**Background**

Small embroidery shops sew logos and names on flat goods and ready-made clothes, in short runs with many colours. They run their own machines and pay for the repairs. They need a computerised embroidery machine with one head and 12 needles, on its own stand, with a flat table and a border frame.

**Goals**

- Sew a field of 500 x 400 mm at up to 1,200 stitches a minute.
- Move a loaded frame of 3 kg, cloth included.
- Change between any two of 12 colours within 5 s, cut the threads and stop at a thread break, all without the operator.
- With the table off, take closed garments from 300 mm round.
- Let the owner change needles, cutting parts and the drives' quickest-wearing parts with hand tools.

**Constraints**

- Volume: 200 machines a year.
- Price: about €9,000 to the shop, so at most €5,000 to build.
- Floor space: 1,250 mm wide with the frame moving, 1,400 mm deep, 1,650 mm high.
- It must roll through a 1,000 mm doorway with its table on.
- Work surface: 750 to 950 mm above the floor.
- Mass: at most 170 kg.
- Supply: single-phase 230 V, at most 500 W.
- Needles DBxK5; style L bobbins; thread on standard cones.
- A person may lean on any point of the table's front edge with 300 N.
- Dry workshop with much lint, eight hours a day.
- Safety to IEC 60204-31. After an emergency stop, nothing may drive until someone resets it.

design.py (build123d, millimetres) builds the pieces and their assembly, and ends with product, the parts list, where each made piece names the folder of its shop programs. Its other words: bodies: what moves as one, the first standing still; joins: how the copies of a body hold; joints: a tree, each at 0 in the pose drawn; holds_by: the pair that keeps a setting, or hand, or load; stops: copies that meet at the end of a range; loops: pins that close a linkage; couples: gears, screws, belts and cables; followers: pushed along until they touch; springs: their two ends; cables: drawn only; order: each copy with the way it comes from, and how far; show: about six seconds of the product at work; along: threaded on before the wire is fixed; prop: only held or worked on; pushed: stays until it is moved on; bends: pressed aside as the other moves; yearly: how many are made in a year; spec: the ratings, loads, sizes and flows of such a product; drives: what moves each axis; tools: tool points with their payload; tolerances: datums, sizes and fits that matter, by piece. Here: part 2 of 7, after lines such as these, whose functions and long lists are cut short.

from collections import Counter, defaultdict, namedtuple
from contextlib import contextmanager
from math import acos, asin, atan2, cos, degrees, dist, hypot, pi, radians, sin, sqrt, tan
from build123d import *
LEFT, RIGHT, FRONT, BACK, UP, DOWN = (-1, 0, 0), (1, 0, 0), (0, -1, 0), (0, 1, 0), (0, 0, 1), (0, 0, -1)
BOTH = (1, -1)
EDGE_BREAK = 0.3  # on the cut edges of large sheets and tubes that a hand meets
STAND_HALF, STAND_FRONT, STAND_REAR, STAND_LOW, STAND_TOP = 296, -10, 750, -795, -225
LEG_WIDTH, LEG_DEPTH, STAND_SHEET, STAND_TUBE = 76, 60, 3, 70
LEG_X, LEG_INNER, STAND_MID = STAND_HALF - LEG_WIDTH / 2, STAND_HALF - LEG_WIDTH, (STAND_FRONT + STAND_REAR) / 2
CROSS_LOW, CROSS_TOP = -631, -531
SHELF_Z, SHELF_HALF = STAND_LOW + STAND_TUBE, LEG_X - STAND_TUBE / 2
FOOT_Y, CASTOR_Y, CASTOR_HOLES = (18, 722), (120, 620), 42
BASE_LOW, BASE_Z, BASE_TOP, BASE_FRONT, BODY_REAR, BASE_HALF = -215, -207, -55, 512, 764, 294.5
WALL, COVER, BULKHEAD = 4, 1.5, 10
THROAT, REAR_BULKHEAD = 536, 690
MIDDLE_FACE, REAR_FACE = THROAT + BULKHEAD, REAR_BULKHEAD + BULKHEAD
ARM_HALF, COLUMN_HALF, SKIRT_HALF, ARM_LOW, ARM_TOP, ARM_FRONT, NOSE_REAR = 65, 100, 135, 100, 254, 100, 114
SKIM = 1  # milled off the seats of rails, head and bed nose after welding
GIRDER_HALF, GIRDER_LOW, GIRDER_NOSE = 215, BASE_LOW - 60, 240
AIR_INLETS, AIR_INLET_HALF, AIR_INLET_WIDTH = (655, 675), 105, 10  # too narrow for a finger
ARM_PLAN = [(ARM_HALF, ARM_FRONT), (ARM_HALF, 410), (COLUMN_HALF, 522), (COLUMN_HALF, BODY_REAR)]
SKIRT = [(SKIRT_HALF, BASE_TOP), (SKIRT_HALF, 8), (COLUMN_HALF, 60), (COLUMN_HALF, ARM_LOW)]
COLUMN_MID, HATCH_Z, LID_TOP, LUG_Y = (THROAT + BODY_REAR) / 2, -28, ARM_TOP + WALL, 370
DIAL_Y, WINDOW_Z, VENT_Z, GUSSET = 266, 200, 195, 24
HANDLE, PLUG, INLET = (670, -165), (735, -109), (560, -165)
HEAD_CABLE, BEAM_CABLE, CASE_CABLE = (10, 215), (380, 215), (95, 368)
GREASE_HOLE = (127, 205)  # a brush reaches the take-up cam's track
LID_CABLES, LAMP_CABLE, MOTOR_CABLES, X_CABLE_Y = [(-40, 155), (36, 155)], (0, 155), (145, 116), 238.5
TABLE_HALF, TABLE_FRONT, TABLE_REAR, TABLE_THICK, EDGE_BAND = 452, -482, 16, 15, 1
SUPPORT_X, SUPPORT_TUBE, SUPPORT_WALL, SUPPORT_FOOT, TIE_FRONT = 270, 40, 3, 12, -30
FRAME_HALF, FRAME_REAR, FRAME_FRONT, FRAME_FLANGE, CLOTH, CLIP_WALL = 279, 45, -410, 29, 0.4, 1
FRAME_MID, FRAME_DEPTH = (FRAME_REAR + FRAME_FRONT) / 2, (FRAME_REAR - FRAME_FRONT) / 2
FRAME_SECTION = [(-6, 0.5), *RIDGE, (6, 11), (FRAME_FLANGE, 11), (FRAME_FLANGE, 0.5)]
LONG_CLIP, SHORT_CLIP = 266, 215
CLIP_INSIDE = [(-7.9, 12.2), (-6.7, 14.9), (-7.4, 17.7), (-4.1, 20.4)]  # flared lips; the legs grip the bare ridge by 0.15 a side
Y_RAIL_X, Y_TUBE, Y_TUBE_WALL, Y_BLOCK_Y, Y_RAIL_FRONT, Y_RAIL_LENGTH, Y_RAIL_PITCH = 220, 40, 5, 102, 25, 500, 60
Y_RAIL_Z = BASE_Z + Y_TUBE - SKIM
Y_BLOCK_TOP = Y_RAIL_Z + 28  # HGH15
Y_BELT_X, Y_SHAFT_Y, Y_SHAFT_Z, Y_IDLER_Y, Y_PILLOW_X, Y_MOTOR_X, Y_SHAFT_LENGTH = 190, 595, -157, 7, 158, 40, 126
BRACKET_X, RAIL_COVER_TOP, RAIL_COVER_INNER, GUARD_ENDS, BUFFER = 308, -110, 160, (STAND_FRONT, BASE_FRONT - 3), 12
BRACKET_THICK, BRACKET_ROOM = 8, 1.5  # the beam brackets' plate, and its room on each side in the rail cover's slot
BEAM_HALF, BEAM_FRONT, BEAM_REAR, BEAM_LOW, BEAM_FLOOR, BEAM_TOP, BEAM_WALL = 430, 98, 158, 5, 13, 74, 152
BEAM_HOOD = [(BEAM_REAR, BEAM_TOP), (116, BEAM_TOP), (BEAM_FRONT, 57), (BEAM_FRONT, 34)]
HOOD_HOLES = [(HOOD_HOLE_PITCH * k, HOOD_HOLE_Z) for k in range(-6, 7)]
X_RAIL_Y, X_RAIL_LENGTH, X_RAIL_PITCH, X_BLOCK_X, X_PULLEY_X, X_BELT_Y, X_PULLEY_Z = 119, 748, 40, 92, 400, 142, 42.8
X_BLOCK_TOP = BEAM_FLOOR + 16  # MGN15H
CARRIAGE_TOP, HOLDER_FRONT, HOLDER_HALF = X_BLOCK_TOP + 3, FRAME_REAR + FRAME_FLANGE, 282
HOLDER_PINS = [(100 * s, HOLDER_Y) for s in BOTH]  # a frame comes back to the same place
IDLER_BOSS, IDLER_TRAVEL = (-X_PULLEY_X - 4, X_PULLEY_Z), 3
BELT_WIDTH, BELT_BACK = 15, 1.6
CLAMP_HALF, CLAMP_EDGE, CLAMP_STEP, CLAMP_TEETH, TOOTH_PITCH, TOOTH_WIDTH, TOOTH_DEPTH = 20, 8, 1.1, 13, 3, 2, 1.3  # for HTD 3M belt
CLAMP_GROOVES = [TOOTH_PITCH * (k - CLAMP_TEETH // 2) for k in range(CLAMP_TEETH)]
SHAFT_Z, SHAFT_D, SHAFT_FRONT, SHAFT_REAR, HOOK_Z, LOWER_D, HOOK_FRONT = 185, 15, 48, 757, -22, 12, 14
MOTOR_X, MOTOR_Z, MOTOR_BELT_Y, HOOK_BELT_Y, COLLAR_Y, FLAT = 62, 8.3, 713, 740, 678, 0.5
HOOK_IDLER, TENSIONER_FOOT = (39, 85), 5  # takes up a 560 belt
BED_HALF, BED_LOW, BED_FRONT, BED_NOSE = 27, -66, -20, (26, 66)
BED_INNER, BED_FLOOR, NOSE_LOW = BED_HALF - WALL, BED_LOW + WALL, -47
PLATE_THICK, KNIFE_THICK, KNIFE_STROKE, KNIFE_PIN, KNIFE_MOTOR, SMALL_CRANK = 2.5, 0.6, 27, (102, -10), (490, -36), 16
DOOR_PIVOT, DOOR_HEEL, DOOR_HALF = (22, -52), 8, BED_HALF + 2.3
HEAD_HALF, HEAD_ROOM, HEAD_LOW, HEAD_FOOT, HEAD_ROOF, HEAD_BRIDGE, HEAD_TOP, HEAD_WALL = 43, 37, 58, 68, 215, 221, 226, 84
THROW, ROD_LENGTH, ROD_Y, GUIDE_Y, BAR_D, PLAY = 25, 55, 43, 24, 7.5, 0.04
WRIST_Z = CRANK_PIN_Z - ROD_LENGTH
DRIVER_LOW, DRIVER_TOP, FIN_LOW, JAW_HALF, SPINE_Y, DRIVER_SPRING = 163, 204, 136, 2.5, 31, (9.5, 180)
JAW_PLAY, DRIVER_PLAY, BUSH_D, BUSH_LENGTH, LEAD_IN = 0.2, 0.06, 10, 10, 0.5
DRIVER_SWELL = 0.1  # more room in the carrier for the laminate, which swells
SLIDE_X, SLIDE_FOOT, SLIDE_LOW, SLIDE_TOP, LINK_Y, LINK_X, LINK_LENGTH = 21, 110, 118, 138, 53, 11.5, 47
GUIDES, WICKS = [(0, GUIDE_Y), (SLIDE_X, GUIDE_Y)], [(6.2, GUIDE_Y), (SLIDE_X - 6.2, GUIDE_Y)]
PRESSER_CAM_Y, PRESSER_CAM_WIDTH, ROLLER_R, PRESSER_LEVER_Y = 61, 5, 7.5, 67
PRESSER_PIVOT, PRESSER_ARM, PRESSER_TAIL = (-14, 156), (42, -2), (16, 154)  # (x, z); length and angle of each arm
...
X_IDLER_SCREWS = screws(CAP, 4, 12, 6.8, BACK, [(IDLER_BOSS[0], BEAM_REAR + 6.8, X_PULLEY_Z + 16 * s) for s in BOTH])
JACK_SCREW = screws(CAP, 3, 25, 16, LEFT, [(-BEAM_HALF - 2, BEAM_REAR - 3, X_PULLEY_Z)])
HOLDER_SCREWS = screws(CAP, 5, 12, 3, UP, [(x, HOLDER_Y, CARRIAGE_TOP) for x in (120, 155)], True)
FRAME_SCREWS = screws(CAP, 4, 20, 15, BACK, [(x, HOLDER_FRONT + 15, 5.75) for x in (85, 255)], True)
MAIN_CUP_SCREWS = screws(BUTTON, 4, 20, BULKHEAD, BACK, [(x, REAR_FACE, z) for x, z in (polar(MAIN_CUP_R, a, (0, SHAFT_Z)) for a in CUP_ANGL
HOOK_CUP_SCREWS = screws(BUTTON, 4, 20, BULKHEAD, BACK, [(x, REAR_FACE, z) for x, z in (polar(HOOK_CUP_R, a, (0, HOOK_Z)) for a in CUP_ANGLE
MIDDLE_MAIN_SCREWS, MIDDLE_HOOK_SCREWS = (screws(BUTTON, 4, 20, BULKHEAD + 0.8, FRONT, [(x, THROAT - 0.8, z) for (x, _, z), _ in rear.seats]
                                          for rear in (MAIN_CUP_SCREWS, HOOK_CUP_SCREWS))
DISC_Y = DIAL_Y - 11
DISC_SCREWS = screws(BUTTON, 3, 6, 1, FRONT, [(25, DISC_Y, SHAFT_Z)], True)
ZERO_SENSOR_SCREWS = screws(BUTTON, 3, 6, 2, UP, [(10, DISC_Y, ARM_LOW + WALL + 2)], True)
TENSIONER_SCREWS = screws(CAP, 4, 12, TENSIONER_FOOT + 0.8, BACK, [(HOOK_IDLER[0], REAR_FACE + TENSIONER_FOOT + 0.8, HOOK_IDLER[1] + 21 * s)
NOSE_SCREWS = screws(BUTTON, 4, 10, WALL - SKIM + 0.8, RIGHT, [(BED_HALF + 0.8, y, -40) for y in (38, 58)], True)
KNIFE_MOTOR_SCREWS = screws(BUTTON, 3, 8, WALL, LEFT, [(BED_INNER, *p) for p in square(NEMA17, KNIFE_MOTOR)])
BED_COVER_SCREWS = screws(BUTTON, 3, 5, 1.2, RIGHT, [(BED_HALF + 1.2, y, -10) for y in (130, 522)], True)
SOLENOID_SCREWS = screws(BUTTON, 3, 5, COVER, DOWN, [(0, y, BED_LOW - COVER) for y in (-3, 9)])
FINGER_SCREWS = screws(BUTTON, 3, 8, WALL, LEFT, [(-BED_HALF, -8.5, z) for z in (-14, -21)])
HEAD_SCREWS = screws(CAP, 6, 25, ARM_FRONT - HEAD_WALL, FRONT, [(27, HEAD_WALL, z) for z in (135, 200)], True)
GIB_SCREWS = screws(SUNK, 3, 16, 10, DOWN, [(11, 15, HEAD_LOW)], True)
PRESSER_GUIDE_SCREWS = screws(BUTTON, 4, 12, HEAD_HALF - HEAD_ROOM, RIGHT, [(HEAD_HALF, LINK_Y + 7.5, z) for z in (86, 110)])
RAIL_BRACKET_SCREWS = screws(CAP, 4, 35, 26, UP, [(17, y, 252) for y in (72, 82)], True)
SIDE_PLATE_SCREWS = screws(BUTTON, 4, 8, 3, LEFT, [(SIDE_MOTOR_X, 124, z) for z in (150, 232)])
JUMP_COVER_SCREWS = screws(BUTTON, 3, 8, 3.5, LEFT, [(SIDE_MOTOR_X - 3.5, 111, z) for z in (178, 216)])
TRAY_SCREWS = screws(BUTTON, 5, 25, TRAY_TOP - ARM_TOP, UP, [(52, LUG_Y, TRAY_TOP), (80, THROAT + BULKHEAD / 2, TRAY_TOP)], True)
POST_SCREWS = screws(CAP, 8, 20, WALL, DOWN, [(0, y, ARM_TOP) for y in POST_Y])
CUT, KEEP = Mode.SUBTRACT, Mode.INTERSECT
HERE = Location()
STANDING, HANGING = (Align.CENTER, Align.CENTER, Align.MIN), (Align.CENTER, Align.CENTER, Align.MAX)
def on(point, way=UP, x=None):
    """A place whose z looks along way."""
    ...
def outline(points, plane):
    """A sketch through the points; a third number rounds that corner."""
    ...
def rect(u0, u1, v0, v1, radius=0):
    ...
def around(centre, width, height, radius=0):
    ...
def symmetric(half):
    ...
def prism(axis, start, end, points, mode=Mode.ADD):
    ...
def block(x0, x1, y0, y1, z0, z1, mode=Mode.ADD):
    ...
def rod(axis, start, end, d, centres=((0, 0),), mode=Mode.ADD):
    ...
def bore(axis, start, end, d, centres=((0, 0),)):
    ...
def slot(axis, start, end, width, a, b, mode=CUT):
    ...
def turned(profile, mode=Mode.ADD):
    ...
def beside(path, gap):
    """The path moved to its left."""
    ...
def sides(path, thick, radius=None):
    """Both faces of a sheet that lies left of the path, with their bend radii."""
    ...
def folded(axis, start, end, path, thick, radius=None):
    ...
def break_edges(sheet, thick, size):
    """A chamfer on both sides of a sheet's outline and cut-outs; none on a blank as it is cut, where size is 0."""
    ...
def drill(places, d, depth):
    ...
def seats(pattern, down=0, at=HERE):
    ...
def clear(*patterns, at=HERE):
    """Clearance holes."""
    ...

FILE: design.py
def tap(*patterns, at=HERE, through=0):
    """Tapped holes: two pitches past the screw's tip and the drill two more, or through a wall of that thickness."""
    for s in patterns:
        places, depth = seats(s, s.grip, at), s.length - s.grip
        if s.kind == TAPPING:
            drill(places, 2.3, depth + 1.5)
        elif through:
            drill(places, s.d, through)
        else:
            drill(places, s.d, depth + 2 * THREAD_PITCH[s.d])
            drill(places, s.d - THREAD_PITCH[s.d], depth + 4 * THREAD_PITCH[s.d])


def lead_in(place, d):
    """A chamfer at the mouth of a seat."""
    with Locations(place):
        Cone(d / 2, d / 2 + LEAD_IN, LEAD_IN, align=HANGING, mode=CUT)


def clinch_holes(thick, *patterns):
    for s in patterns:
        drill(seats(s, s.grip), CLINCH[s.d][0], thick)


def vent(place, depth, step=9):
    """A round field of short slanted slots."""
    with BuildSketch(Plane(place)) as sketch:
        with Locations(*[((k - (n - 1) / 2) * step * 1.3, (row - 2) * step * 1.15) for row, n in enumerate((2, 3, 4, 3, 2)) for k in range(n)]):
            SlotOverall(step, step * 0.45, rotation=60)
    extrude(sketch.sketch, -depth, mode=CUT)


def square_tube(axis, start, end, centre, size, wall):
    prism(axis, start, end, around(centre, size, size, wall + 1))
    prism(axis, start, end, around(centre, size - 2 * wall, size - 2 * wall, 1), CUT)


def ramp(angle, start, end):
    return (1 - cos(pi * min(max((angle - start) / (end - start), 0), 1))) / 2


def cam_track(follower, gap, start, end, mode=Mode.ADD):
    """A cam's flank, gap outside the path of the follower's centre, which stands at follower(angle) as (x, z) from the shaft."""
    def centre(angle):
        x, z = follower(angle % 360)
        return polar(hypot(x, z), degrees(atan2(-z, x)) + angle)
    points = [polar(gap, heading(centre(a - 0.1), centre(a + 0.1)) - 90, centre(a)) for a in range(0, 360, 4)]
    with BuildSketch(Plane.XY.offset(start)) as sketch:
        with BuildLine():
            Spline(*points, periodic=True)
        make_face()
    extrude(sketch.sketch, end - start, dir=UP, mode=mode)


def other_hand(part):
    with BuildPart() as p:
        add(part)
        mirror(about=Plane.YZ, mode=Mode.REPLACE)
    return p.part


# ---------------------------------------------------------------- stand and table

def make_stand_leg(edge=EDGE_BREAK):
    with BuildPart() as p:
        lip = STAND_FRONT + LEG_DEPTH
        folded("z", STAND_LOW, STAND_TOP, [(LEG_INNER, lip), (LEG_INNER, STAND_FRONT), (STAND_HALF, STAND_FRONT), (STAND_HALF, lip)], STAND_SHEET)
        clear(LEG_BOLTS, CROSS_BOLTS)
        drill(seats(CROSS_BOLTS, -LEG_WIDTH), CLEARANCE[8], 10)  # the key reaches the cross bolts through the outer flange
        break_edges(p, STAND_SHEET, edge)
    return p.part


def stand_rail(z, wall):
    square_tube("y", STAND_FRONT + 2 * STAND_SHEET, STAND_REAR - 2 * STAND_SHEET, (LEG_X, z), STAND_TUBE, wall)
    clear(LEG_BOLTS)


def make_lower_rail():
    with BuildPart() as p:
        stand_rail(STAND_LOW + STAND_TUBE / 2, 3)
        bore("z", STAND_LOW, SHELF_Z, 13, [(LEG_X, y) for y in FOOT_Y])
        drill([place for s in (SHELF_SCREWS, CASTOR_SCREWS) for place in seats(s, s.grip)], 9, 4)  # for rivet nuts
        chamfer(p.faces().filter_by(Axis.Y).edges(), EDGE_BREAK)
    return p.part


def make_upper_rail():
    with BuildPart() as p:
        stand_rail(STAND_TOP - STAND_TUBE / 2, 2)
        clear(BODY_BOLTS)
    return p.part


def make_cross_rail(edge=EDGE_BREAK):
    with BuildPart() as p:
        lip, relief = STAND_FRONT + LEG_DEPTH, 7
        folded("x", relief - LEG_INNER, LEG_INNER - relief, [(lip, CROSS_TOP), (STAND_FRONT, CROSS_TOP), (STAND_FRONT, CROSS_LOW), (lip, CROSS_LOW)], STAND_SHEET)
        folded("z", CROSS_LOW + relief, CROSS_TOP - relief, [(-LEG_INNER, lip), (-LEG_INNER, STAND_FRONT), (LEG_INNER, STAND_FRONT), (LEG_INNER, lip)], STAND_SHEET)
        clear(CROSS_BOLTS)
        break_edges(p, STAND_SHEET, edge)
    return p.part


def make_shelf(edge=EDGE_BREAK):
    with BuildPart() as p:
        folded("y", STAND_FRONT + 65, STAND_REAR - 65, symmetric([(SHELF_HALF, SHELF_Z - 30), (SHELF_HALF, SHELF_Z)]), COVER)
        clear(SHELF_SCREWS)
        break_edges(p, COVER, edge)
    return p.part


def table_plan(inset):
    """The table's edge: round corners, and a bay for the operator."""
    plan = symmetric([(165, -326, 200), (275, TABLE_FRONT, 40), (TABLE_HALF, TABLE_FRONT, 40), (TABLE_HALF, TABLE_REAR, 40)])
    moved = beside([q[:2] for q in (plan[-1], *plan, plan[0])], inset)[1:-1]
    return [(*q, r + (inset if r > 100 else -inset)) for q, (_, _, r) in zip(moved, plan)]


def bed_notch():
    prism("z", -TABLE_THICK, 0, rect(-31, 31, -35, 40, 7), CUT)


def make_table():
    with BuildPart() as p:
        prism("z", -TABLE_THICK, 0, table_plan(EDGE_BAND))
        bed_notch()
        drill(seats(TABLE_SCREWS, TABLE_SCREWS.grip), 7.5, 10)
    return p.part


def make_table_post():
    with BuildPart() as p:
        y = TABLE_REAR - SUPPORT_TUBE / 2
        square_tube("z", BASE_Z + SUPPORT_FOOT, -TABLE_THICK - SUPPORT_TUBE, (SUPPORT_X, y), SUPPORT_TUBE, SUPPORT_WALL)
        bore("y", y, TABLE_REAR, 3.4, [(SUPPORT_X, BASE_Z + 80)])  # vent for welding
    return p.part


def make_post_foot():  # the table's supports unbolt for work on the free arm
    with BuildPart() as p:
        prism("z", BASE_Z, BASE_Z + SUPPORT_FOOT, rect(SUPPORT_X - 26, SUPPORT_X + 26, TIE_FRONT, 58, 5))
        clear(SUPPORT_BOLTS)
    return p.part


def make_table_arm():
    with BuildPart() as p:
        square_tube("y", -410, TABLE_REAR, (SUPPORT_X, -TABLE_THICK - SUPPORT_TUBE / 2), SUPPORT_TUBE, SUPPORT_WALL)
        clear(TABLE_SCREWS)
        chamfer(p.faces().filter_by(Axis.Y).edges(), EDGE_BREAK)
    return p.part


# ---------------------------------------------------------------- welded body

def air_inlets(low, high):
    for y in AIR_INLETS:
        slot("z", low, high, AIR_INLET_WIDTH, (-AIR_INLET_HALF, y), (AIR_INLET_HALF, y))


def make_base_plate(edge=EDGE_BREAK):
    with BuildPart() as p:
        prism("z", BASE_LOW, BASE_Z, rect(-BASE_HALF, BASE_HALF, BASE_FRONT, BODY_REAR, 3))
        air_inlets(BASE_LOW, BASE_Z)
        clear(BODY_BOLTS)
        tap(BASE_COVER_SCREWS, BASE_REAR_SCREWS, BOX_SCREWS, CONTACTOR_SCREWS, Y_PILLOW_SCREWS, EARTH_SCREW)
        break_edges(p, BASE_Z - BASE_LOW, edge)
    return p.part


def make_base_girder(edge=EDGE_BREAK):  # with the base plate it is a box under the column, and its sides run on under the side tubes
    with BuildPart() as p:
        relief = 2 * WALL + 1
        front, rear, step = THROAT + relief, REAR_FACE - relief, BASE_FRONT - 2
        folded("y", GIRDER_NOSE, rear, symmetric([(-GIRDER_HALF, BASE_Z), (-GIRDER_HALF, GIRDER_LOW)]), WALL)
        prism("x", -GIRDER_HALF, GIRDER_HALF, [(GIRDER_NOSE, BASE_Z), (GIRDER_NOSE, BASE_Z - 12, 3), (BASE_FRONT, GIRDER_LOW + relief), (front, GIRDER_LOW + relief), (front, GIRDER_LOW),
                                               (rear, GIRDER_LOW), (rear, BASE_LOW), (step, BASE_LOW, 2), (step, BASE_Z)], KEEP)
        folded("x", relief - GIRDER_HALF, GIRDER_HALF - relief, [(THROAT, BASE_LOW), (THROAT, GIRDER_LOW), (REAR_FACE, GIRDER_LOW), (REAR_FACE, BASE_LOW)], WALL)
        air_inlets(GIRDER_LOW, GIRDER_LOW + WALL)
        break_edges(p, WALL, edge)
    return p.part


def make_front_tie(edge=EDGE_BREAK):
    with BuildPart() as p:
        prism("z", BASE_LOW, BASE_Z, symmetric([(180, 50, 15), (180, TIE_FRONT, 5), (STAND_HALF, TIE_FRONT, 5), (STAND_HALF, 100, 5)]))
        clear(BODY_BOLTS)
        tap(SUPPORT_BOLTS)
        break_edges(p, BASE_Z - BASE_LOW, edge)
    return p.part


def side_tube(x):
    with BuildPart() as p:
        square_tube("y", STAND_FRONT, 570, (x, BASE_Z + Y_TUBE / 2), Y_TUBE, Y_TUBE_WALL)
        block(x - Y_TUBE, x + Y_TUBE, STAND_FRONT, 570, Y_RAIL_Z, Y_RAIL_Z + SKIM, CUT)
        tap(Y_RAIL_SCREWS, Y_BUFFER_SCREWS, Y_IDLER_SCREWS, Y_SWITCH_SCREWS, RAIL_COVER_SCREWS, through=Y_TUBE_WALL + 1)
    return p.part


def make_right_side_tube():
    return side_tube(Y_RAIL_X)


def make_left_side_tube():
    return side_tube(-Y_RAIL_X)


def make_belt_guard():  # shuts the rail cover from below
    with BuildPart() as p:
        folded("y", *GUARD_ENDS, [(RAIL_COVER_INNER, BASE_Z + 25), (RAIL_COVER_INNER, BASE_Z + 6), (Y_RAIL_X - Y_TUBE / 2, BASE_Z + 6)], 2)
    return p.part


def bulkhead(y):
    skirt = sides(SKIRT, WALL)[1]
    prism("y", y, y + BULKHEAD, symmetric([(SKIRT_HALF, BASE_Z), (SKIRT_HALF, BASE_TOP), *skirt[:-1], (COLUMN_HALF - WALL, ARM_TOP)]))


def make_column_front():
    with BuildPart() as p:
        bulkhead(THROAT)
        slot("y", THROAT, MIDDLE_FACE, 32, (0, SHAFT_Z), (0, 280))
        prism("y", THROAT, MIDDLE_FACE, rect(-62, 62, 115, 148, 12), CUT)  # for the cables
        bore("y", THROAT, MIDDLE_FACE, 22, [(0, HOOK_Z)])
        bore("y", THROAT, MIDDLE_FACE, 16, [(50, -80)])
        bore("y", THROAT, MIDDLE_FACE, 11, [(-10, -55)])
        drill(seats(MIDDLE_MAIN_SCREWS) + seats(MIDDLE_HOOK_SCREWS), 5.5, MIDDLE_MAIN_SCREWS.grip)  # in these the middle bearings' cups settle on their shafts' lines
        tap(TRAY_SCREWS)
    return p.part


def make_column_rear():
    with BuildPart() as p:
        bulkhead(REAR_BULKHEAD)
        slot("y", REAR_BULKHEAD, REAR_FACE, 32, (0, SHAFT_Z), (0, 280))
        prism("y", REAR_BULKHEAD, REAR_FACE, rect(-78, -20, 20, 135, 12), CUT)
        bore("y", REAR_BULKHEAD, REAR_FACE, 22, [(0, HOOK_Z)])
        bore("y", REAR_BULKHEAD, REAR_FACE, 32, [(-70, -45)])
        bore("y", REAR_BULKHEAD, REAR_FACE, 53, [(MOTOR_X, MOTOR_Z)])
        bore("y", REAR_BULKHEAD, REAR_FACE, 7, square(SERVO_HOLES, (MOTOR_X, MOTOR_Z)))  # the motor shifts in these to tension its belt
        clear(MAIN_CUP_SCREWS, HOOK_CUP_SCREWS)
        tap(LID_SCREWS)
        tap(PILLAR_STUDS, CONTROLLER_SCREWS, BOARD_STUDS, TENSIONER_SCREWS, through=BULKHEAD)
    return p.part


def make_column_skirt():
    with BuildPart() as p:
        folded("y", THROAT, BODY_REAR, SKIRT, WALL)
        prism("x", SKIRT_HALF - WALL, SKIRT_HALF, around((COLUMN_MID, HATCH_Z), 56, 24, 6), CUT)
        tap(HATCH_SCREWS)
    return p.part


def arm_side():
    folded("z", ARM_LOW, ARM_TOP, ARM_PLAN, WALL)
    (x0, y0), (x1, y1) = ARM_PLAN[1:3]
    vent(on(((x0 + x1) / 2, (y0 + y1) / 2, VENT_Z), (y1 - y0, x0 - x1, 0), (x0 - x1, y0 - y1, 0)), WALL, 11)


def make_right_arm_side(edge=EDGE_BREAK):
    with BuildPart() as p:
        arm_side()
        bore("x", 0, ARM_HALF, 16, [BEAM_CABLE, GREASE_HOLE])
        bore("x", 0, ARM_HALF, 16, [(PANEL_Y - 20, 135)])
        tap(PANEL_ARM_SCREWS)
        break_edges(p, WALL, edge)
    return p.part


def make_left_arm_side(edge=EDGE_BREAK):
    with BuildPart() as p:
        arm_side()
        mirror(about=Plane.YZ, mode=Mode.REPLACE)
        prism("x", -ARM_HALF, 0, around((DIAL_Y, WINDOW_Z), 34, 40, 5), CUT)
        bore("x", -ARM_HALF, 0, 16, [MOTOR_CABLES])
        bore("x", -ARM_HALF, 0, CLEARANCE[4], [q[1:] for q, _ in JUMP_COVER_SCREWS.seats])  # room for the screws' tips
        clear(FAN_SCREWS, CABLE_CLIP_SCREW)
        tap(BEZEL_SCREWS, SIDE_PLATE_SCREWS)
        break_edges(p, WALL, edge)
    return p.part


def make_arm_floor():
    with BuildPart() as p:
        inside = sides(ARM_PLAN, WALL)[1]
        prism("z", ARM_LOW, ARM_LOW + WALL, symmetric([(ARM_HALF - WALL, NOSE_REAR), *inside[1:3], (COLUMN_HALF - WALL, THROAT)]))
        bore("z", ARM_LOW, ARM_LOW + WALL, 16, [LAMP_CABLE])
        tap(ZERO_SENSOR_SCREWS, LAMP_SCREWS)
    return p.part


def make_throat_gusset():  # blends the arm into the column
    with BuildPart() as p:
        front, low, toe = THROAT - GUSSET, ARM_LOW - GUSSET, 2.5
        prism("x", 0, WALL, [(front, ARM_LOW), (THROAT, ARM_LOW), (THROAT, low), (THROAT - toe, low), (THROAT - toe, ARM_LOW - toe, 21), (front, ARM_LOW - toe)])
    return p.part


def make_lid_lug():
    with BuildPart() as p:
        block(42, ARM_HALF - WALL, LUG_Y - 12, LUG_Y + 12, ARM_TOP - BULKHEAD, ARM_TOP)
        tap(TRAY_SCREWS, through=BULKHEAD)
    return p.part


def make_nose_plate():
    with BuildPart() as p:
        block(WALL - ARM_HALF, ARM_HALF - WALL, ARM_FRONT, NOSE_REAR, ARM_LOW, ARM_TOP)
        slot("y", ARM_FRONT, NOSE_REAR, 24, (0, SHAFT_Z), (0, 280))
        slot("y", ARM_FRONT, NOSE_REAR, 15, (LEVER_X, ROCKER_PIVOT[1] - 8), (LEVER_X, 280))  # for the rocker and its roller
        bore("y", ARM_FRONT, NOSE_REAR, FOR_DOWEL[6], HEAD_DOWELS)
        tap(HEAD_SCREWS, through=NOSE_REAR - ARM_FRONT)
        tap(LID_NOSE_SCREW)
    return p.part


def make_bed_channel():
    with BuildPart() as p:
        folded("y", BED_FRONT, THROAT, symmetric([(-BED_HALF, -3.5), (-BED_HALF, BED_LOW)]), WALL)
        bore("x", 0, BED_HALF, 22.5, [KNIFE_MOTOR])
        prism("z", BED_LOW, BED_FLOOR, rect(-9, 9, BED_FRONT - 5, 37, 2), CUT)  # the picker comes up through the floor
        prism("z", NOSE_LOW - 1, 0, rect(-BED_INNER - SKIM, BED_INNER + SKIM, BED_NOSE[0] - 8, BED_NOSE[1] + 8, 6.2), CUT)  # the nose's seat
        drill(seats(NOSE_SCREWS), 5.5, WALL + 1)  # their play centres the plate's hole under the needle
        bore("x", -BED_HALF, 0, 6.5, square(NEMA17, KNIFE_MOTOR))  # a straight driver reaches the motor's screws
        bore("x", -BED_HALF, BED_HALF, 3, [DOOR_PIVOT])
        clear(KNIFE_MOTOR_SCREWS, FINGER_SCREWS)
        tap(BED_COVER_SCREWS)
    return p.part


def make_y_motor_plate():  # NEMA 34 face
    with BuildPart() as p:
        block(Y_MOTOR_X, Y_MOTOR_X + 8, Y_SHAFT_Y - 46, Y_SHAFT_Y + 46, BASE_Z, Y_SHAFT_Z + 46)
        bore("x", Y_MOTOR_X, Y_MOTOR_X + 8, 76, [(Y_SHAFT_Y, Y_SHAFT_Z)])
        clear(Y_MOTOR_SCREWS)
    return p.part


# ---------------------------------------------------------------- covers

def make_arm_lid(edge=EDGE_BREAK):
    with BuildPart() as p:
        prism("z", ARM_TOP, LID_TOP, symmetric(ARM_PLAN))
        bore("z", ARM_TOP, LID_TOP, 16, [HEAD_CABLE, *LID_CABLES])
        clear(LID_SCREWS, LID_NOSE_SCREW, POST_SCREWS, TRAY_SCREWS)
        break_edges(p, WALL, edge)
    return p.part


def make_rear_cover(edge=EDGE_BREAK):
    with BuildPart() as p:
        prism("y", BODY_REAR, BODY_REAR + COVER, symmetric([(SKIRT_HALF - 0.5, BASE_LOW), (SKIRT_HALF - 0.5, SKIRT[1][1]), SKIRT[2], (COLUMN_HALF, LID_TOP)]))
        for x, z in ((-55, -135), (55, -135), (0, 110)):
            vent(on((x, BODY_REAR + COVER, z), BACK), COVER, 11)
        clear(REAR_COVER_SCREWS)
        break_edges(p, COVER, edge)
    return p.part


def base_cover():
    front, rear, low, relief = BASE_FRONT - COVER, BODY_REAR + COVER, BASE_LOW - 2, 3.5
    folded("x", SKIRT_HALF + 0.3, STAND_HALF - relief, [(rear, low), (rear, BASE_TOP), (front, BASE_TOP), (front, low)], COVER)
    folded("y", front + relief, rear - relief, [(STAND_HALF, low), (STAND_HALF, BASE_TOP), (200, BASE_TOP)], COVER)
    folded("z", BASE_Z + 1, BASE_TOP - relief, [(SKIRT_HALF - relief, THROAT - 1), (SKIRT_HALF - relief, front), (160, front)], COVER)  # shuts the gap to the column
    block(165, Y_RAIL_X + Y_TUBE / 2 + 1, front, BASE_FRONT, low, RAIL_COVER_TOP - 2, CUT)
    prism("x", BASE_HALF, STAND_HALF, around(HANDLE, 112, 34, 6), CUT)
    bore("x", BASE_HALF, STAND_HALF, 20, [PLUG])
    clear(BASE_COVER_SCREWS, BASE_REAR_SCREWS)


def make_right_base_cover(edge=EDGE_BREAK):
    with BuildPart() as p:
        base_cover()
        prism("x", BASE_HALF, STAND_HALF, around(INLET, 48, 28, 2), CUT)  # IEC 60320 C14 inlet module
        clear(COVER_EARTH_SCREW)
        break_edges(p, COVER, edge)
    return p.part


def make_left_base_cover(edge=EDGE_BREAK):
    with BuildPart() as p:
        base_cover()
        mirror(about=Plane.YZ, mode=Mode.REPLACE)
        break_edges(p, COVER, edge)
    return p.part


def make_right_rail_cover(edge=EDGE_BREAK):
    with BuildPart() as p:
        outer, inner, front, rear = Y_RAIL_X + Y_TUBE / 2 + COVER, RAIL_COVER_INNER, -17, BASE_FRONT - 2
        folded("y", front + 3.5, rear, [(outer, BASE_Z + 6), (outer, RAIL_COVER_TOP), (inner, RAIL_COVER_TOP), (inner, BASE_Z + 28)], COVER)
        folded("x", inner + 3.5, outer - 3.5, [(20, RAIL_COVER_TOP), (front, RAIL_COVER_TOP), (front, BASE_Z + 6)], COVER)
        slot("x", outer - COVER, outer, BRACKET_THICK + 2 * BRACKET_ROOM, *[(y, Y_BLOCK_TOP + BRACKET_THICK / 2) for y in (44, rear + 10)])
        clear(RAIL_COVER_SCREWS)
        break_edges(p, COVER, edge)
    return p.part


def make_left_rail_cover(edge=EDGE_BREAK):
    return other_hand(make_right_rail_cover(edge))


def make_hatch():
    with BuildPart() as p:
        prism("x", SKIRT_HALF, SKIRT_HALF + COVER, around((COLUMN_MID, HATCH_Z), 102, 36, 4))
        bore("x", SKIRT_HALF, SKIRT_HALF + COVER, CLINCH[3][0], [(COLUMN_MID, HATCH_Z)])
        clear(HATCH_SCREWS)
    return p.part

def make_dial_bezel():
    with BuildPart() as p:
        prism("x", -ARM_HALF - 1, -ARM_HALF, around((DIAL_Y, WINDOW_Z), 46, 70, 3))
        prism("x", -ARM_HALF - 1, -ARM_HALF, around((DIAL_Y, WINDOW_Z), 32, 38, 6), CUT)
        clear(BEZEL_SCREWS)
    return p.part


def make_dial_window():
    with BuildPart() as p:
        prism("x", -ARM_HALF, 3 - ARM_HALF, around((DIAL_Y, WINDOW_Z), 33.6, 39.6, 5))
    return p.part


def make_bed_cover(edge=EDGE_BREAK):
    with BuildPart() as p:
        folded("y", 62, THROAT - 5, symmetric([(BED_HALF + 1.2, -14.5), (BED_HALF + 1.2, 0)]), 1.2)
        clear(BED_COVER_SCREWS)
        break_edges(p, 1.2, edge)
    return p.part


def make_hook_door():  # it swings down with the picker, and the bobbin case comes out to the front
    with BuildPart() as p:
        (y, z), front, low, relief = DOOR_PIVOT, BED_FRONT - 4.5, BED_LOW - COVER, 3.5
        folded("y", front + relief, y + 6, symmetric([(-DOOR_HALF, z + 6), (-DOOR_HALF, low)]), COVER)
        prism("x", -DOOR_HALF, DOOR_HALF, [(front, low), (y - DOOR_HEEL, low), (y - DOOR_HEEL, z - 6, 2), (y + 6, z - 6, 5), (y + 6, z + 6, 5), (front, z + 6)], KEEP)
        folded("x", relief - DOOR_HALF, DOOR_HALF - relief, [(front, -6), (front, low), (0, low)], COVER)
        bore("x", -DOOR_HALF, DOOR_HALF, 4.2, [DOOR_PIVOT])
        clear(SOLENOID_SCREWS)
    return p.part


def make_panel_arm():
    with BuildPart() as p:
        folded("z", 160, 220, [(ARM_HALF, PANEL_Y + 105), (ARM_HALF, PANEL_Y), (PANEL_X + 32, PANEL_Y)], PANEL_ARM)
        clear(PANEL_ARM_SCREWS, PANEL_SCREWS)
    return p.part


# ---------------------------------------------------------------- frame drives

def flatted(profile, *heights):
    """A shaft with a flat toward x under each set screw that carries torque."""
    with BuildPart() as p:
        turned(profile)
        for z in heights:
            block(profile[-3][0] - FLAT, 10, -5, 5, z - FLAT_HALF, z + FLAT_HALF, CUT)
    return p.part


def make_y_shaft():
    return flatted(Y_SHAFT, *Y_FLATS)


def make_pillow_block():
    with BuildPart() as p:
        foot = BASE_Z - Y_SHAFT_Z
        prism("x", -8, 8, symmetric([(35, foot), (35, foot + 12), (19, foot + 12, 4.5), (19, 19, 12)]))
        bore("x", 0, 8, SEAT_6001)
        bore("x", -8, 0, 22)
        lead_in(on((8, 0, 0), RIGHT), SEAT_6001)
        clear(Y_PILLOW_SCREWS, at=Pos(Y_PILLOW_X, Y_SHAFT_Y, Y_SHAFT_Z))
    return p.part


def make_idler_block():  # slots set the belt's tension
    with BuildPart() as p:
        block(0, 38, -15, 15, -11, 11)
        for (x, _, _), _ in Y_IDLER_SCREWS.seats[:2]:
            slot("z", -11, 11, 5.5, (x - Y_BELT_X - 10, -9), (x - Y_BELT_X - 10, 9))
        tap(screws(CAP, 6, 11, 0, LEFT, [(0, 0, 0)]))
    return p.part


def make_belt_clamp():
    radius, floor = TOOTH_WIDTH / 2, CLAMP_STEP + TOOTH_DEPTH
    with BuildPart() as groove:
        with BuildSketch(Plane.XZ) as section:
            SlotOverall(2 * floor, TOOTH_WIDTH, rotation=90)
        extrude(section.sketch, BELT_WIDTH + radius, dir=BACK)
        revolve(split(section.sketch, Plane.YZ, mode=Mode.PRIVATE), -Axis.Z, 180)
    with BuildPart() as p:
        block(-CLAMP_HALF, CLAMP_HALF, -18, CLAMP_EDGE, 0, 6)
        block(-CLAMP_HALF, CLAMP_HALF, -CLAMP_EDGE, CLAMP_EDGE, 0, CLAMP_STEP, CUT)  # 0.1 less than the back of an HTD 3M belt
        with Locations(*[(x, -BELT_WIDTH / 2) for x in CLAMP_GROOVES]):  # round grooves for its teeth
            add(groove.part, mode=CUT)
        bore("z", 0, 6, 4, [(12 * s, -13) for s in BOTH])
    return p.part


def make_right_beam_bracket():
    with BuildPart() as p:
        front, rear = Y_BLOCK_Y - 30, Y_BLOCK_Y + 30
        folded("y", front, 175, [(Y_BELT_X - 20, Y_BLOCK_TOP), (BRACKET_X, Y_BLOCK_TOP), (BRACKET_X, BEAM_LOW), (248, BEAM_LOW)], BRACKET_THICK, 1.5 * BRACKET_THICK)
        prism("x", 0, BRACKET_X, [(front, Y_BLOCK_TOP), (rear, Y_BLOCK_TOP), (rear, -115), (175, -90), (175, -35), (BEAM_REAR, -20), (BEAM_REAR, BEAM_LOW),
                                  (BEAM_FRONT, BEAM_LOW), (BEAM_FRONT, -20), (front, -60)], KEEP)
        clear(Y_BLOCK_SCREWS, Y_CLAMP_SCREWS, BEAM_SCREWS)
    return p.part


def make_left_beam_bracket():
    return other_hand(make_right_beam_bracket())


def make_x_beam():
    with BuildPart() as p:
        prism("x", -BEAM_HALF, BEAM_HALF, [(BEAM_FRONT, BEAM_LOW), (BEAM_REAR, BEAM_LOW), (BEAM_REAR, BEAM_TOP - 2), (BEAM_WALL, BEAM_TOP - 2), (BEAM_WALL, BEAM_FLOOR, 1),
                                           (BEAM_FRONT + 4, BEAM_FLOOR, 1), (BEAM_FRONT + 4, 20), (BEAM_FRONT, 20, 1)])
        bore("y", BEAM_WALL, BEAM_REAR, 38.5, [(X_PULLEY_X, X_PULLEY_Z)])  # NEMA 23 face
        prism("y", BEAM_WALL, BEAM_REAR, around(IDLER_BOSS, 24 + 2 * IDLER_TRAVEL, 16, 3), CUT)
        bore("y", BEAM_WALL, BEAM_REAR, 6.6, [(340, 22)])
        clear(JACK_SCREW)
        tap(BEAM_SCREWS, X_RAIL_SCREWS, X_BUFFER_SCREWS, X_SWITCH_SCREWS, X_MOTOR_SCREWS, X_COVER_SCREWS, X_IDLER_SCREWS, through=8)
        tap(HOOD_SCREWS, END_CAP_SCREWS)
    return p.part


def make_idler_slide():  # carries the X idler's axle; a jack screw draws it along the beam, and two screws clamp it
    with BuildPart() as p:
        prism("y", BEAM_REAR, BEAM_REAR + 6, around(IDLER_BOSS, 32, 44, 3))
        prism("y", BEAM_WALL, BEAM_REAR, around(IDLER_BOSS, 24, 15.8, 3))
        for (x, _, z), _ in X_IDLER_SCREWS.seats:
            slot("y", BEAM_REAR, BEAM_REAR + 6, CLEARANCE[4], (x - IDLER_TRAVEL, z), (x + IDLER_TRAVEL, z))
        bore("y", BEAM_WALL, BEAM_REAR + 6, 6, [(-X_PULLEY_X, X_PULLEY_Z)])
        tap(JACK_SCREW)
    return p.part


def make_beam_cover():
    with BuildPart() as p:
        folded("x", -BEAM_HALF, BEAM_HALF, BEAM_HOOD, 2)
        bore("y", BEAM_FRONT - 3, BEAM_FRONT + 3, 3, HOOD_HOLES)
        clear(HOOD_SCREWS)
    return p.part


def make_beam_end_cap():
    with BuildPart() as p:
        prism("x", BEAM_HALF, BEAM_HALF + 2, [(BEAM_FRONT, BEAM_LOW, 2), (BEAM_REAR + 1, BEAM_LOW, 2), (BEAM_REAR + 1, BEAM_TOP, 3), (*BEAM_HOOD[1], 4), (*BEAM_HOOD[2], 4), BEAM_HOOD[3],
                                              (135, 34, 2), (135, 21, 2), (BEAM_FRONT, 21)])
        bore("x", BEAM_HALF, BEAM_HALF + 2, CLEARANCE[3], [q[1:] for q, _ in JACK_SCREW.seats])
        clear(END_CAP_SCREWS)
    return p.part


def make_x_motor_cover():
    with BuildPart() as p:
        centre, rear = (X_PULLEY_X, X_PULLEY_Z), BEAM_REAR + 94
        prism("y", BEAM_REAR + 1.5, rear, around(centre, 64, 64, 5))
        block(354, 369, BEAM_REAR, BEAM_REAR + 3, 16, 70)
        prism("y", BEAM_REAR, rear - 2, around(centre, 60, 60, 3), CUT)
        vent(on((X_PULLEY_X, 205, X_PULLEY_Z + 32)), 2)
        bore("x", 360, 380, 16, [(X_CABLE_Y, X_PULLEY_Z)])
        bore("x", 360, 380, 4, [(X_CABLE_Y, X_PULLEY_Z - 18)])
        clear(X_COVER_SCREWS)
    return p.part


def make_carriage_plate(edge=EDGE_BREAK):
    with BuildPart() as p:
        prism("z", X_BLOCK_TOP, CARRIAGE_TOP, symmetric([(166, HOLDER_FRONT, 3), (166, BEAM_FRONT - 3, 3), (122, BEAM_FRONT - 3, 3), (122, BEAM_WALL - 2, 3)]))
        for x, y in HOLDER_PINS:
            slot("z", X_BLOCK_TOP, CARRIAGE_TOP, 6.2, (x, y), (x, y - 15))
        clear(X_BLOCK_SCREWS, X_CLAMP_SCREWS, HOLDER_SCREWS)
        break_edges(p, CARRIAGE_TOP - X_BLOCK_TOP, edge)
    return p.part


def make_frame_holder():
    with BuildPart() as p:
        block(-HOLDER_HALF, HOLDER_HALF, HOLDER_FRONT, HOLDER_FRONT + 15, 1, X_BLOCK_TOP)
        clear(FRAME_SCREWS)
        tap(HOLDER_SCREWS)
        bore("z", X_BLOCK_TOP - 14, X_BLOCK_TOP, FOR_DOWEL[6], HOLDER_PINS)
    return p.part


# The border frame's four sides, each with y pointing outward: rear, front, right, left
FRAME_SIDES = [Pos(0, FRAME_REAR), Pos(0, FRAME_FRONT) * Rot(0, 0, 180), Pos(FRAME_HALF, FRAME_MID) * Rot(0, 0, -90), Pos(-FRAME_HALF, FRAME_MID) * Rot(0, 0, 90)]


def mitred(half, section, hollows=()):
    with BuildPart() as p:
        prism("x", -half - 40, half + 40, section)
        for hollow in hollows:
            prism("x", -half - 40, half + 40, hollow, CUT)
        prism("z", -1, 30, symmetric([(half - 20, -20), (half + 40, 40)]), KEEP)
    return p.part


def frame_bar(half):
    return mitred(half, FRAME_SECTION, [rect(-3.5, 3.5, 3, 17, 1), rect(6.5, 24, 3, 8.5, 0.5)])


def make_rear_frame_bar():
    with BuildPart() as p:
        add(frame_bar(FRAME_HALF))
        tap(FRAME_SCREWS, at=FRAME_SIDES[0], through=6)
    return p.part


def make_front_frame_bar():
    return frame_bar(FRAME_HALF)


def make_side_frame_bar():
    return frame_bar(FRAME_DEPTH)


def clip(length):
    with BuildPart() as p:
        inside = symmetric(CLIP_INSIDE)
        prism("x", -length / 2, length / 2, inside + beside(inside, CLIP_WALL)[::-1])
    return p.part


def make_long_clip():
    return clip(LONG_CLIP)


def make_short_clip():
    return clip(SHORT_CLIP)


# ---------------------------------------------------------------- main drive, hook and trimmer

def on_shaft(y, z=SHAFT_Z, x=0, way=BACK):
    return on((x, y, z), way)


def lathe_piece(profile, set_screw=None):
    """A turned piece; set_screw is the thread and the height of a tapped cross hole along x."""
    with BuildPart() as p:
        turned(profile)
        if set_screw:
            bore("x", 0, 20, set_screw[0], [(0, set_screw[1])])
    return p.part


def make_main_shaft():
    return flatted(MAIN_SHAFT, *MAIN_FLATS)


def make_hook_shaft():
    return flatted(HOOK_SHAFT, *HOOK_FLATS)


def make_main_bearing_cup():
    with BuildPart() as p:
        turned(MAIN_CUP)
        tap(MAIN_CUP_SCREWS, at=on_shaft(REAR_BULKHEAD, way=FRONT), through=15)
    return p.part


def make_hook_bearing_cup():
    with BuildPart() as p:
        turned(HOOK_CUP)
        tap(HOOK_CUP_SCREWS, at=on_shaft(REAR_BULKHEAD, HOOK_Z, way=FRONT), through=11)
    return p.part


def make_belt_tensioner():  # carries the hook belt's idler, which goes in once the belt is over the flanges
    with BuildPart() as p:
        face = HOOK_BELT_Y - 10
        prism("y", REAR_FACE, REAR_FACE + TENSIONER_FOOT, around(HOOK_IDLER, 20, 54, 3))
        prism("y", REAR_FACE, face, around(HOOK_IDLER, 16, 16, 4))
        for (x, _, z), _ in TENSIONER_SCREWS.seats:
            slot("y", REAR_FACE, face, 5.5, (x - 3.5, z), (x + 3.5, z))
        tap(screws(CAP, 6, 11, 0, BACK, [(HOOK_IDLER[0], face, HOOK_IDLER[1])]))
    return p.part


def make_adapter_bush():
    return lathe_piece(ADAPTER_BUSH, (4, 4.5))


def make_degree_dial():
    with BuildPart() as p:
        add(lathe_piece(DEGREE_DIAL, (5, 26)))
        with PolarLocations(55, 36):  # a tick for each ten degrees
            Cylinder(1, 20, align=STANDING, mode=CUT)
        tap(DISC_SCREWS, at=on_shaft(DISC_Y + 1))
    return p.part


def make_zero_disc():
    with BuildPart() as p:
        rod("z", 0, 1, 118)
        bore("z", 0, 1, SHAFT_D + 0.3)
        block(-1, 1, 55, 60, 0, 1, CUT)
        clear(DISC_SCREWS, at=on_shaft(DISC_Y))
    return p.part


def take_up_roller(angle):
    """The lever waits up, gives thread from 60 to 285 degrees, and then draws the stitch tight."""
    tilt = ROCKER_SWING * (1 - 2 * ramp(angle, 60, 285) + 2 * ramp(angle, 285, 356))
    return LEVER_X, ROCKER_PIVOT[1] + (ROCKER_TAIL + ROLLER_REACH) * sin(radians(tilt)) - SHAFT_Z


def make_take_up_cam():
    with BuildPart() as p:
        turned(TAKE_UP_CAM)
        cam_track(take_up_roller, TRACK / 2, 0, TRACK_DEPTH, CUT)
        cam_track(take_up_roller, -TRACK / 2, 0, TRACK_DEPTH)
        bore("z", 0, TRACK_DEPTH, SHAFT_D)
        bore("x", 0, 16, 5, [(0, 20)])
    return p.part


def bar_drop(angle):
    down, aside = polar(THROW, angle)
    return THROW - down + sqrt(ROD_LENGTH ** 2 - aside ** 2) - ROD_LENGTH


def slide_drop(angle):
    """The slide sets out with the needle bar, takes the foot over at 0.1 m/s, slows it down evenly, and dwells from 146 to 214 degrees."""
    angle = min(angle, 360 - angle)
    if angle < PRESSER_BRAKES:
        return PRESSER_PACE * bar_drop(angle)
    rest = PRESSER_LIFT - PRESSER_PACE * bar_drop(PRESSER_BRAKES)
    speed = PRESSER_PACE * (bar_drop(PRESSER_BRAKES + 0.5) - bar_drop(PRESSER_BRAKES - 0.5))
    return PRESSER_LIFT - rest * max(1 - (angle - PRESSER_BRAKES) * speed / (2 * rest), 0) ** 2


def presser_swing(drop):
    """How far the presser lever has turned when the slide is so far down."""
    pin, (arm, start) = (LINK_X, SLIDE_PIN[1] - drop), PRESSER_ARM
    span = dist(PRESSER_PIVOT, pin)
    return start - heading(PRESSER_PIVOT, pin) - degrees(acos((arm ** 2 + span ** 2 - LINK_LENGTH ** 2) / (2 * arm * span)))


def presser_roller(angle):
    x, z = polar(PRESSER_TAIL[0], PRESSER_TAIL[1] - presser_swing(slide_drop(angle)), PRESSER_PIVOT)
    return x, z - SHAFT_Z


def make_presser_cam():  # it lifts the slide against its spring
    with BuildPart() as p:
        cam_track(presser_roller, -ROLLER_R, 0, PRESSER_CAM_WIDTH)
        rod("z", PRESSER_CAM_WIDTH, 19, 28)
        bore("z", 0, 19, SHAFT_D)
        bore("x", 0, 19, 5, [(0, 13)])
    return p.part


def make_presser_lever():
    with BuildPart() as p:
        front, rear = PRESSER_LEVER_Y, PRESSER_LEVER_Y + 9
        for end in (PRESSER_TIP, PRESSER_ROLLER):
            slot("y", front, rear, 12, PRESSER_PIVOT, end, Mode.ADD)
        rod("y", front, front + 16, 18, [PRESSER_PIVOT])
        rod("y", LINK_Y + 4, front, 11, [PRESSER_TIP])
        bore("y", front, front + 16, 12, [PRESSER_PIVOT])
        bore("y", LINK_Y, rear, 6, [PRESSER_TIP])
        bore("y", front, rear, FOR_DOWEL[6], [PRESSER_ROLLER])
    return p.part


def make_lever_pin():
    return lathe_piece(LEVER_PIN)


def make_presser_link():  # the pin at its lower end has two rollers: the slide rests on one, and the other takes the side thrust to the guide
    with BuildPart() as p:
        ends = [(0, 0), (LINK_LENGTH, 0)]
        slot("z", -3, 3, 13, *ends, Mode.ADD)
        bore("z", -3, 3, 9, ends[:1])
        bore("z", -3, 3, FOR_DOWEL[6], ends[1:])
    return p.part


def make_presser_guide():
    with BuildPart() as p:
        face, low = LINK_X + ROLLER_R, HEAD_FOOT + 4
        prism("y", LINK_Y + 3.5, LINK_Y + 11.5, [(face, low), (HEAD_ROOM - 8, low), (HEAD_ROOM, low + 8), (HEAD_ROOM, SLIDE_LOW - 1), (face, SLIDE_LOW - 1)])
        tap(PRESSER_GUIDE_SCREWS)
    return p.part


def make_crank():  # with its counterweight
    with BuildPart() as p:
        prism("z", 0, 12, symmetric([(8, -THROW - 7.5, 6), (16, -6), (16, 5, 5), (27, 13, 3), (14, 29, 10)]))
        bore("z", 0, 12, SHAFT_D)
        bore("z", 0, 12, FOR_DOWEL[8], [(0, -THROW)])
        bore("x", 0, 16, 5, [(0, 6)])
    return p.part


def make_connecting_rod():
    with BuildPart() as p:
        prism("z", -3, 3, symmetric([(10.5, -10.5, 10), (10.5, 8, 10), (4.5, 18, 10), (4.5, ROD_LENGTH - 13, 10), (7, ROD_LENGTH - 5, 6), (7, ROD_LENGTH + 7, 6.5)]))
        bore("z", -3, 3, SEAT_688)
        lead_in(on((0, 0, -3), DOWN), SEAT_688)
        bore("z", -3, 3, 9, [(0, ROD_LENGTH)])
    return p.part


def make_wrist_pin():
    return lathe_piece(WRIST_PIN)


def make_driver_carrier():
    with BuildPart() as p:
        block(-10, 14, GUIDE_Y - 7, SPINE_Y + 8, WRIST_Z - 8, DRIVER_TOP + BUSH_LENGTH)
        block(-10, 14, GUIDE_Y - 7, SPINE_Y, DRIVER_LOW - DRIVER_SWELL, DRIVER_TOP, CUT)
        bore("z", 140, 220, BUSH_D, [(0, GUIDE_Y)])
        bore("y", SPINE_Y, SPINE_Y + 8, 6, [(0, WRIST_Z)])
        bore("y", SPINE_Y, GUIDE_Y + SPRINGS["driver"][2], SPRINGS["driver"][0] + 1.5, [DRIVER_SPRING])  # with room for the spring to bend as the driver swings
    return p.part


def make_needle_driver():  # the jaw in front, the spring's tail to the right, and to the left a fin that stays on the jump pin through the whole stroke
    with BuildPart() as p:
        low, high, floor, roof, right = DRIVER_LOW + DRIVER_PLAY / 2, DRIVER_TOP - DRIVER_PLAY / 2, BOSS_Z - JAW_PLAY / 2, BOSS_Z + 4 + JAW_PLAY / 2, JAW_HALF + 1
        prism("z", low, high, [(-JAW_HALF, 12), (right, 12), (right, 18.5), (12.5, 18.5), (12.5, GUIDE_Y), (5.5, GUIDE_Y), (5.5, 28.3), (2.8, 28.3), (2.8, 29.8),
                               (-5.5, 29.8), (-5.5, 18.5), (-JAW_HALF, 18.5)])
        prism("y", 27.5, SPINE_Y, [(-5, low), (-5, high), (-19, high), (-19, FIN_LOW), (-13, FIN_LOW), (-13, low, 2.7)])
        prism("y", 11, 16.2, [(-1.5, floor), (JAW_HALF, floor), (right, floor - 0.7), (right, roof + 0.7), (JAW_HALF, roof), (-1.5, roof), (-JAW_HALF, roof + 0.7), (-JAW_HALF, floor - 0.7)], CUT)
        prism("y", 11, 16.2, [(-JAW_HALF, roof + 1.3), (right - 0.5, high), (-JAW_HALF, high)], CUT)  # on this ramp a parked boss turns the rising driver aside, until the jaw snaps over it
        bore("z", DRIVER_LOW, DRIVER_TOP, BAR_D + 0.1, [(0, GUIDE_Y)])
    return p.part


def make_guide_shaft():
    return lathe_piece(GUIDE_SHAFT)


def make_guide_bush():
    return lathe_piece(GUIDE_BUSH)


def make_presser_slide():  # it runs on the right guide shaft; its fork on the left one keeps it from turning
    with BuildPart() as p:
        left, right, rear = SLIDE_X - 6.5, SLIDE_X + 6.5, LINK_Y - 3.5
        prism("z", SLIDE_LOW, SLIDE_LOW + 6, [(-4.5, FINGER_STEM), (9, FINGER_STEM), (right, GUIDE_Y - 6.5, 3), (right, GUIDE_Y + 4), (LINK_X + 4, rear), (LINK_X - 4, rear),
                                              (LINK_X - 4, GUIDE_Y + 7, 4.2), (-4.5, GUIDE_Y + 7)])
        prism("z", SLIDE_FOOT, SLIDE_TOP, rect(left, right, GUIDE_Y - 6.5, GUIDE_Y + 6.5, 4))
        prism("x", -4.5, 4.5, [(FINGER_STEM, SLIDE_LOW), (16, SLIDE_LOW), (16, FINGER_TOP), (FINGER_TIP, FINGER_TOP), (FINGER_TIP, FINGER_TOP - 8), (FINGER_STEM, FINGER_TOP - 8)])
        slot("z", SLIDE_LOW, SLIDE_TOP, BAR_D + 0.1, (-8, GUIDE_Y), (0.5, GUIDE_Y))
        bore("z", SLIDE_FOOT, SLIDE_TOP, BUSH_D, GUIDES[1:])
    return p.part


def make_presser_buffer():
    with BuildPart() as p:
        block(-4.5, 4.5, FINGER_TIP, FOOT_TONGUE, FINGER_TOP, FINGER_TOP + CUSHION)
    return p.part


def make_take_up_rocker():
    with BuildPart() as p:
        def arm(along, aside):
            return polar(aside, 90 - ROCKER_RISE, polar(along, 180 - ROCKER_RISE))
        prism("x", -4, 4, [(ROCKER_TAIL, -4.5), (ROCKER_TAIL, 4.5), (1, 7.5), arm(ROCKER_ARM - 9, 2), arm(ROCKER_ARM, 2), arm(ROCKER_ARM, -2), arm(ROCKER_ARM - 9, -2), (-2, -7.5, 8)])
        rod("x", -4, 4, 8, [arm(ROCKER_ARM, 0)])
        bore("x", -4, 4, 9)
        bore("y", ROCKER_TAIL - 11, ROCKER_TAIL, FOR_DOWEL[4])
        for s in BOTH:  # the head's chamfers lead the levers' forks on
            face = Plane((4 * s, *arm(ROCKER_ARM, 0)), x_dir=UP, z_dir=(0, s, 0))
            revolve(outline([(3.2, 0), (5.2, 0), (4.2, -1)], face), Axis(face.origin, RIGHT), mode=CUT)
    return p.part


def make_take_up_roller():
    with BuildPart() as p:
        with BuildSketch(Plane.XZ):
            with BuildLine():
                ThreePointArc(*CROWN)
                Polyline(CROWN[-1], (CROWN_BORE / 2, CROWN[-1][1]), (CROWN_BORE / 2, 0), CROWN[0])
            make_face()
        revolve(axis=Axis.Z)
    return p.part


def make_roller_pin():
    return lathe_piece(ROLLER_PIN)


def make_head_housing():
    with BuildPart() as p:
        prism("x", -HEAD_HALF, HEAD_HALF, [(6, HEAD_LOW), (56, HEAD_LOW), (ARM_FRONT, 108), (ARM_FRONT, HEAD_TOP), (56, HEAD_TOP), (56, HEAD_BRIDGE), (16, HEAD_BRIDGE),
                                           (16, HEAD_ROOF), (19, HEAD_ROOF), (19, HEAD_FOOT), (6, HEAD_FOOT)])
        prism("y", 0, HEAD_WALL, rect(-HEAD_ROOM, HEAD_ROOM, HEAD_FOOT, HEAD_ROOF, 10.5), CUT)
        prism("z", HEAD_ROOF, HEAD_TOP, rect(-25, 25, 33, 63, 4), CUT)
        prism("y", 60, ARM_FRONT, rect(LEVER_X - 4.2, LEVER_X + 4.2, 206, HEAD_TOP), CUT)  # the rocker's fork
        bore("y", HEAD_WALL, ARM_FRONT, FOR_DOWEL[8], [PRESSER_PIVOT])
        bore("y", HEAD_WALL, ARM_FRONT, 6, HEAD_DOWELS)
        bore("y", HEAD_WALL + 3, ARM_FRONT, SEAT_NA4902, [(0, SHAFT_Z)])
        bore("y", HEAD_WALL, ARM_FRONT, 24, [(0, SHAFT_Z)])
        lead_in(on_shaft(ARM_FRONT), SEAT_NA4902)
        bore("z", HEAD_LOW, HEAD_BRIDGE, BAR_D, GUIDES)
        bore("z", HEAD_ROOF, HEAD_BRIDGE, 3, WICKS)  # oil holes
        bore("x", -HEAD_HALF, 10, FOR_DOWEL[6], [ROCKER_PIVOT])
        bore("x", -HEAD_HALF, -HEAD_ROOM, 3, [WIPER_POST])
        slot("x", -HEAD_HALF, -HEAD_ROOM, 6.5, JUMP_PIN, polar(dist(JUMP_MOTOR, JUMP_PIN), heading(JUMP_MOTOR, JUMP_PIN) - JUMP_SWING, JUMP_MOTOR))
        bore("x", HEAD_ROOM, HEAD_HALF, 9, [(SHAFT_FRONT + 6, SHAFT_Z), (PRESSER_CAM_Y + 13, SHAFT_Z)])  # for the key
        clear(HEAD_SCREWS, GIB_SCREWS, PRESSER_GUIDE_SCREWS)
        tap(RAIL_BRACKET_SCREWS, through=HEAD_TOP - HEAD_ROOF)
        bore("y", 6, GUIDE_Y, 5, [(x, HEAD_LOW + 5) for x, _ in GUIDES])
    return p.part
